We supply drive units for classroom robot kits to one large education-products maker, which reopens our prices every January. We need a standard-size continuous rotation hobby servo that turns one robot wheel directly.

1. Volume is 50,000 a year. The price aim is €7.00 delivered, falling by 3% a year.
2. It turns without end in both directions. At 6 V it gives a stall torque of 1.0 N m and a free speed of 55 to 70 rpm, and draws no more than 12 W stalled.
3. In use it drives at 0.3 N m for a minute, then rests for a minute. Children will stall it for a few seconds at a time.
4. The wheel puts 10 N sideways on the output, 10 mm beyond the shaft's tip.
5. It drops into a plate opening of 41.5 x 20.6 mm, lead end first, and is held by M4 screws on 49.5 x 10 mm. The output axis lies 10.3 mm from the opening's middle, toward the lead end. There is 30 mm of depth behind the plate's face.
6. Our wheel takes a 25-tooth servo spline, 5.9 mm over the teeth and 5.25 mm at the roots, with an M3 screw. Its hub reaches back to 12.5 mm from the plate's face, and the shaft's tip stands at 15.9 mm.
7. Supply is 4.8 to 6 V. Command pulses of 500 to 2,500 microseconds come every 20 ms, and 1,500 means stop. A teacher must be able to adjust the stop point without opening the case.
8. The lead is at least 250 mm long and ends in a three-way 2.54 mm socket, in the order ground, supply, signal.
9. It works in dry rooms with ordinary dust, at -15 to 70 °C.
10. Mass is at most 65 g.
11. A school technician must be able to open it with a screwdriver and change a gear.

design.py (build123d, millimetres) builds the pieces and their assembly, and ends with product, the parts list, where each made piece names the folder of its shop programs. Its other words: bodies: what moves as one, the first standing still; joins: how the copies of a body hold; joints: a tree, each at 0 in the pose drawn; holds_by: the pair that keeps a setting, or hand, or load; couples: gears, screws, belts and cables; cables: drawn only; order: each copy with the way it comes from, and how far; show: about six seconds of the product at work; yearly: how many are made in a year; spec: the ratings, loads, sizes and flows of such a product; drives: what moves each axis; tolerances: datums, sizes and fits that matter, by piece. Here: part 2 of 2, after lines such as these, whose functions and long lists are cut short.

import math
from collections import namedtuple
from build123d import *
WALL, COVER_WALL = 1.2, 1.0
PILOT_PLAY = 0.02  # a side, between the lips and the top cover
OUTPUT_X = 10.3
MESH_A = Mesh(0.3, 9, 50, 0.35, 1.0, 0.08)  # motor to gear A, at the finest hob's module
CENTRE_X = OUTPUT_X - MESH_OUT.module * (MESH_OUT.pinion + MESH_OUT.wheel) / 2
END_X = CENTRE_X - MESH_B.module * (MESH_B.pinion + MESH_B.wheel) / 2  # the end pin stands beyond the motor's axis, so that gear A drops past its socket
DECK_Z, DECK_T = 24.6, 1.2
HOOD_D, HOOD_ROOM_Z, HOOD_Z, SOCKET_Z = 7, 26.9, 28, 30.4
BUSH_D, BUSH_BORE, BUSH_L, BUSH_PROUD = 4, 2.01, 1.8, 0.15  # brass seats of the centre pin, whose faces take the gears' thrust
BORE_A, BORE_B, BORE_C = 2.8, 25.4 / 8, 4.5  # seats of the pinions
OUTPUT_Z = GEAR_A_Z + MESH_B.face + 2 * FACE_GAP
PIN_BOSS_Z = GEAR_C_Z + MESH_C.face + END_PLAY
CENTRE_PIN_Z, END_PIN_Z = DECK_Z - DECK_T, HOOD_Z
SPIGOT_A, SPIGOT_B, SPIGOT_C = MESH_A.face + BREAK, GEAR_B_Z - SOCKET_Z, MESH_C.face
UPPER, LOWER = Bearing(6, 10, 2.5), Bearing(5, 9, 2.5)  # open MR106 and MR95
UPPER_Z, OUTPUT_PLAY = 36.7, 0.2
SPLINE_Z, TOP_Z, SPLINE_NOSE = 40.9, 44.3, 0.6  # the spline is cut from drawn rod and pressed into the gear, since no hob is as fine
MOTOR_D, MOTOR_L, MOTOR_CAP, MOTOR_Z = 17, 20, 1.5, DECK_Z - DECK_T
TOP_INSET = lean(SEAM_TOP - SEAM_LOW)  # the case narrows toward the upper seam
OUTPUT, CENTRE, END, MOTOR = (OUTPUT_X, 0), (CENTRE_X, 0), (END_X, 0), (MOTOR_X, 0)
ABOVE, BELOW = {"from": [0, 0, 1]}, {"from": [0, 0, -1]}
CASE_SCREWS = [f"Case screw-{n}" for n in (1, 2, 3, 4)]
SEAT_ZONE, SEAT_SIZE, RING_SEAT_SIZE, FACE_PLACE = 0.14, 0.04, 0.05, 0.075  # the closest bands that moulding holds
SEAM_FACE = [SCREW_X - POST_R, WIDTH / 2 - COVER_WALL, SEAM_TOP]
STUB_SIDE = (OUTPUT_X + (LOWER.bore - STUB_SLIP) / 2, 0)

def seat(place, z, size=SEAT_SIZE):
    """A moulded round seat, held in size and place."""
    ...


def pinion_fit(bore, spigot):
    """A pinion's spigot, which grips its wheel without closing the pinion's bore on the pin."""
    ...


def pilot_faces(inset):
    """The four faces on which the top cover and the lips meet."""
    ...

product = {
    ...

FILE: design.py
    "order": [
        {"group": "drive", "steps": [{"put": ["Motor-1", "Motor shaft-1"]}, {"put": ["Motor pinion-1"], **ABOVE, "travel": 5}]},
        {"group": "circuit", "steps": [{"put": ["Board-1"]}, {"put": ["Potentiometer-1", "Potentiometer shaft-1"], **BELOW, "travel": 5}]},
        {"group": "first gear", "steps": [{"put": ["Wheel A-1"]}, {"put": ["Pinion A-1"], **ABOVE, "travel": 5}]},
        {"group": "second gear", "steps": [{"put": ["Wheel B-1"]}, {"put": ["Pinion B-1"], **ABOVE, "travel": 5}]},
        {"group": "third gear", "steps": [{"put": ["Wheel C-1"]}, {"put": ["Pinion C-1"], **BELOW, "travel": 5}]},
        # Each bearing is pressed in at the bench by its outer ring and slides on its other seat, so that no force passes its balls.
        {"group": "output shaft", "steps": [
            {"put": ["Output gear-1"]},
            {"put": ["Spline-1"], **ABOVE, "travel": 11},
            {"put": ["Lower bearing inner ring-1", "Lower bearing outer ring-1"], **BELOW, "travel": 5}]},
        {"group": "cover", "steps": [
            {"put": ["Top cover-1"]},
            {"put": ["Pin bush-2"], **BELOW, "travel": 12},
            {"put": ["Upper bearing inner ring-1", "Upper bearing outer ring-1"], **BELOW, "travel": 14}]},
        {"put": ["Middle case-1"]},
        {"put": ["Pin bush-1"], **ABOVE, "travel": 10},  # both bushes are pressed in hot, so that their bosses yield and don't crack
        {"put": ["@drive"], **BELOW, "travel": 24},
        # The lead, with its plug crimped on and the grommet threaded over it, is soldered to the board first; the three go in together
        {"put": ["@circuit"], **BELOW, "travel": 6},
        {"put": ["Grommet-1"], **BELOW, "travel": 6},
        {"put": ["Plug-1"], **ABOVE, "travel": 6},
        {"put": ["Centre pin-1", "End pin-1"], **ABOVE, "travel": 12},
        {"put": ["@first gear"], **ABOVE, "travel": 16},
        {"put": ["@second gear"], **ABOVE, "travel": 14},
        {"put": ["@output shaft"], **ABOVE, "travel": 12},
        {"put": ["@third gear"], **ABOVE, "travel": 18},  # pins, meshes and bearings are greased; the grease isn't drawn
        {"put": ["@cover"], **ABOVE, "travel": 18},
        {"put": ["Bottom cover-1"], **BELOW, "travel": 8},
        {"put": CASE_SCREWS, **BELOW, "travel": 36},
        {"put": ["Label-1"], **ABOVE, "travel": 8},
    ],
    "show": [
        {"move": {"output": 720}, "seconds": 2, "steady": True},
        {"move": {"output": 720}, "seconds": 0.5},
        {"move": {"output": 540}, "seconds": 2, "steady": True},
        {"move": {"output": 0}, "seconds": 1.5, "steady": True},
    ],
    # Every mesh has one gear on the centre pin, so both cases are measured from the seats of its bushes.
    # At the bands' ends, with all play, each mesh keeps backlash and a contact ratio over 1.05.
    # The two moulds are tried as a pair, and their core pins corrected until the output's seats stand in line within the bearings' slip.
    # The output gear's seats, the pinions' spigots and wheel A's bore are fine-turned; wheels B and C are reamed to H7.
    "tolerances": {
        "Middle case": {"datums": [SEAM_FACE, [*CENTRE, DECK_Z], [*STUB_SIDE, OUTPUT_Z + 1]],
                        "features": [{"at": [*CENTRE, DECK_Z], "size": [-SEAT_SIZE, SEAT_SIZE]}, seat(END, END_PIN_Z + 1), seat(MOTOR, MOTOR_Z + 0.8), seat(STUB_SIDE, OUTPUT_Z + 1),
                                     *pilot_faces(TOP_INSET + COVER_WALL + PILOT_PLAY),
                                     *[{"at": at, "place": FACE_PLACE} for at in ([CENTRE_X + 1.5, 0, CENTRE_PIN_Z], [END_X - 1.5, 0, SOCKET_Z], [OUTPUT_X - 2.7, 0, OUTPUT_Z])]]},
        "Top cover": {"datums": [SEAM_FACE, [*CENTRE, PIN_BOSS_Z + 1], [*OUTPUT, UPPER_Z + 1]],
                      "features": [{"at": [*CENTRE, PIN_BOSS_Z + 1], "size": [-SEAT_SIZE, SEAT_SIZE]}, seat(END, PIN_BOSS_Z + 1), seat(OUTPUT, UPPER_Z + 1, RING_SEAT_SIZE),
                                   *pilot_faces(TOP_INSET + COVER_WALL),
                                   *[{"at": at, "place": FACE_PLACE} for at in ([CENTRE_X + 1.5, 0, PIN_BOSS_Z + BUSH_L], [END_X - 1.5, 0, PIN_BOSS_Z], [OUTPUT_X + 4.6, 0, UPPER_Z + UPPER.width])]]},
        "Output gear": {"features": [{"at": [UPPER.bore / 2, 0, UPPER_Z - OUTPUT_Z + 1], "size": "js6"}, {"at": [LOWER.outside / 2, 0, 1], "size": "JS6"}]},
        "Pinion A": pinion_fit(BORE_A, SPIGOT_A),
        "Pinion B": pinion_fit(BORE_B, SPIGOT_B),
        "Pinion C": pinion_fit(BORE_C, SPIGOT_C),
        "Wheel A": {"features": [{"at": [BORE_A / 2, 0, -MESH_A.face / 2], "size": "H7"}]},
    },
    "spec": {
        "size": [None, None, TOP_Z], "mates": [["Spline-1", "M3"]],
        "grams": 59, "volts": 6, "watts": 12, "celsius": [-15, 70],
        "loads": [{"joint": "output", "newton_metres": 1.0}],
    },
}
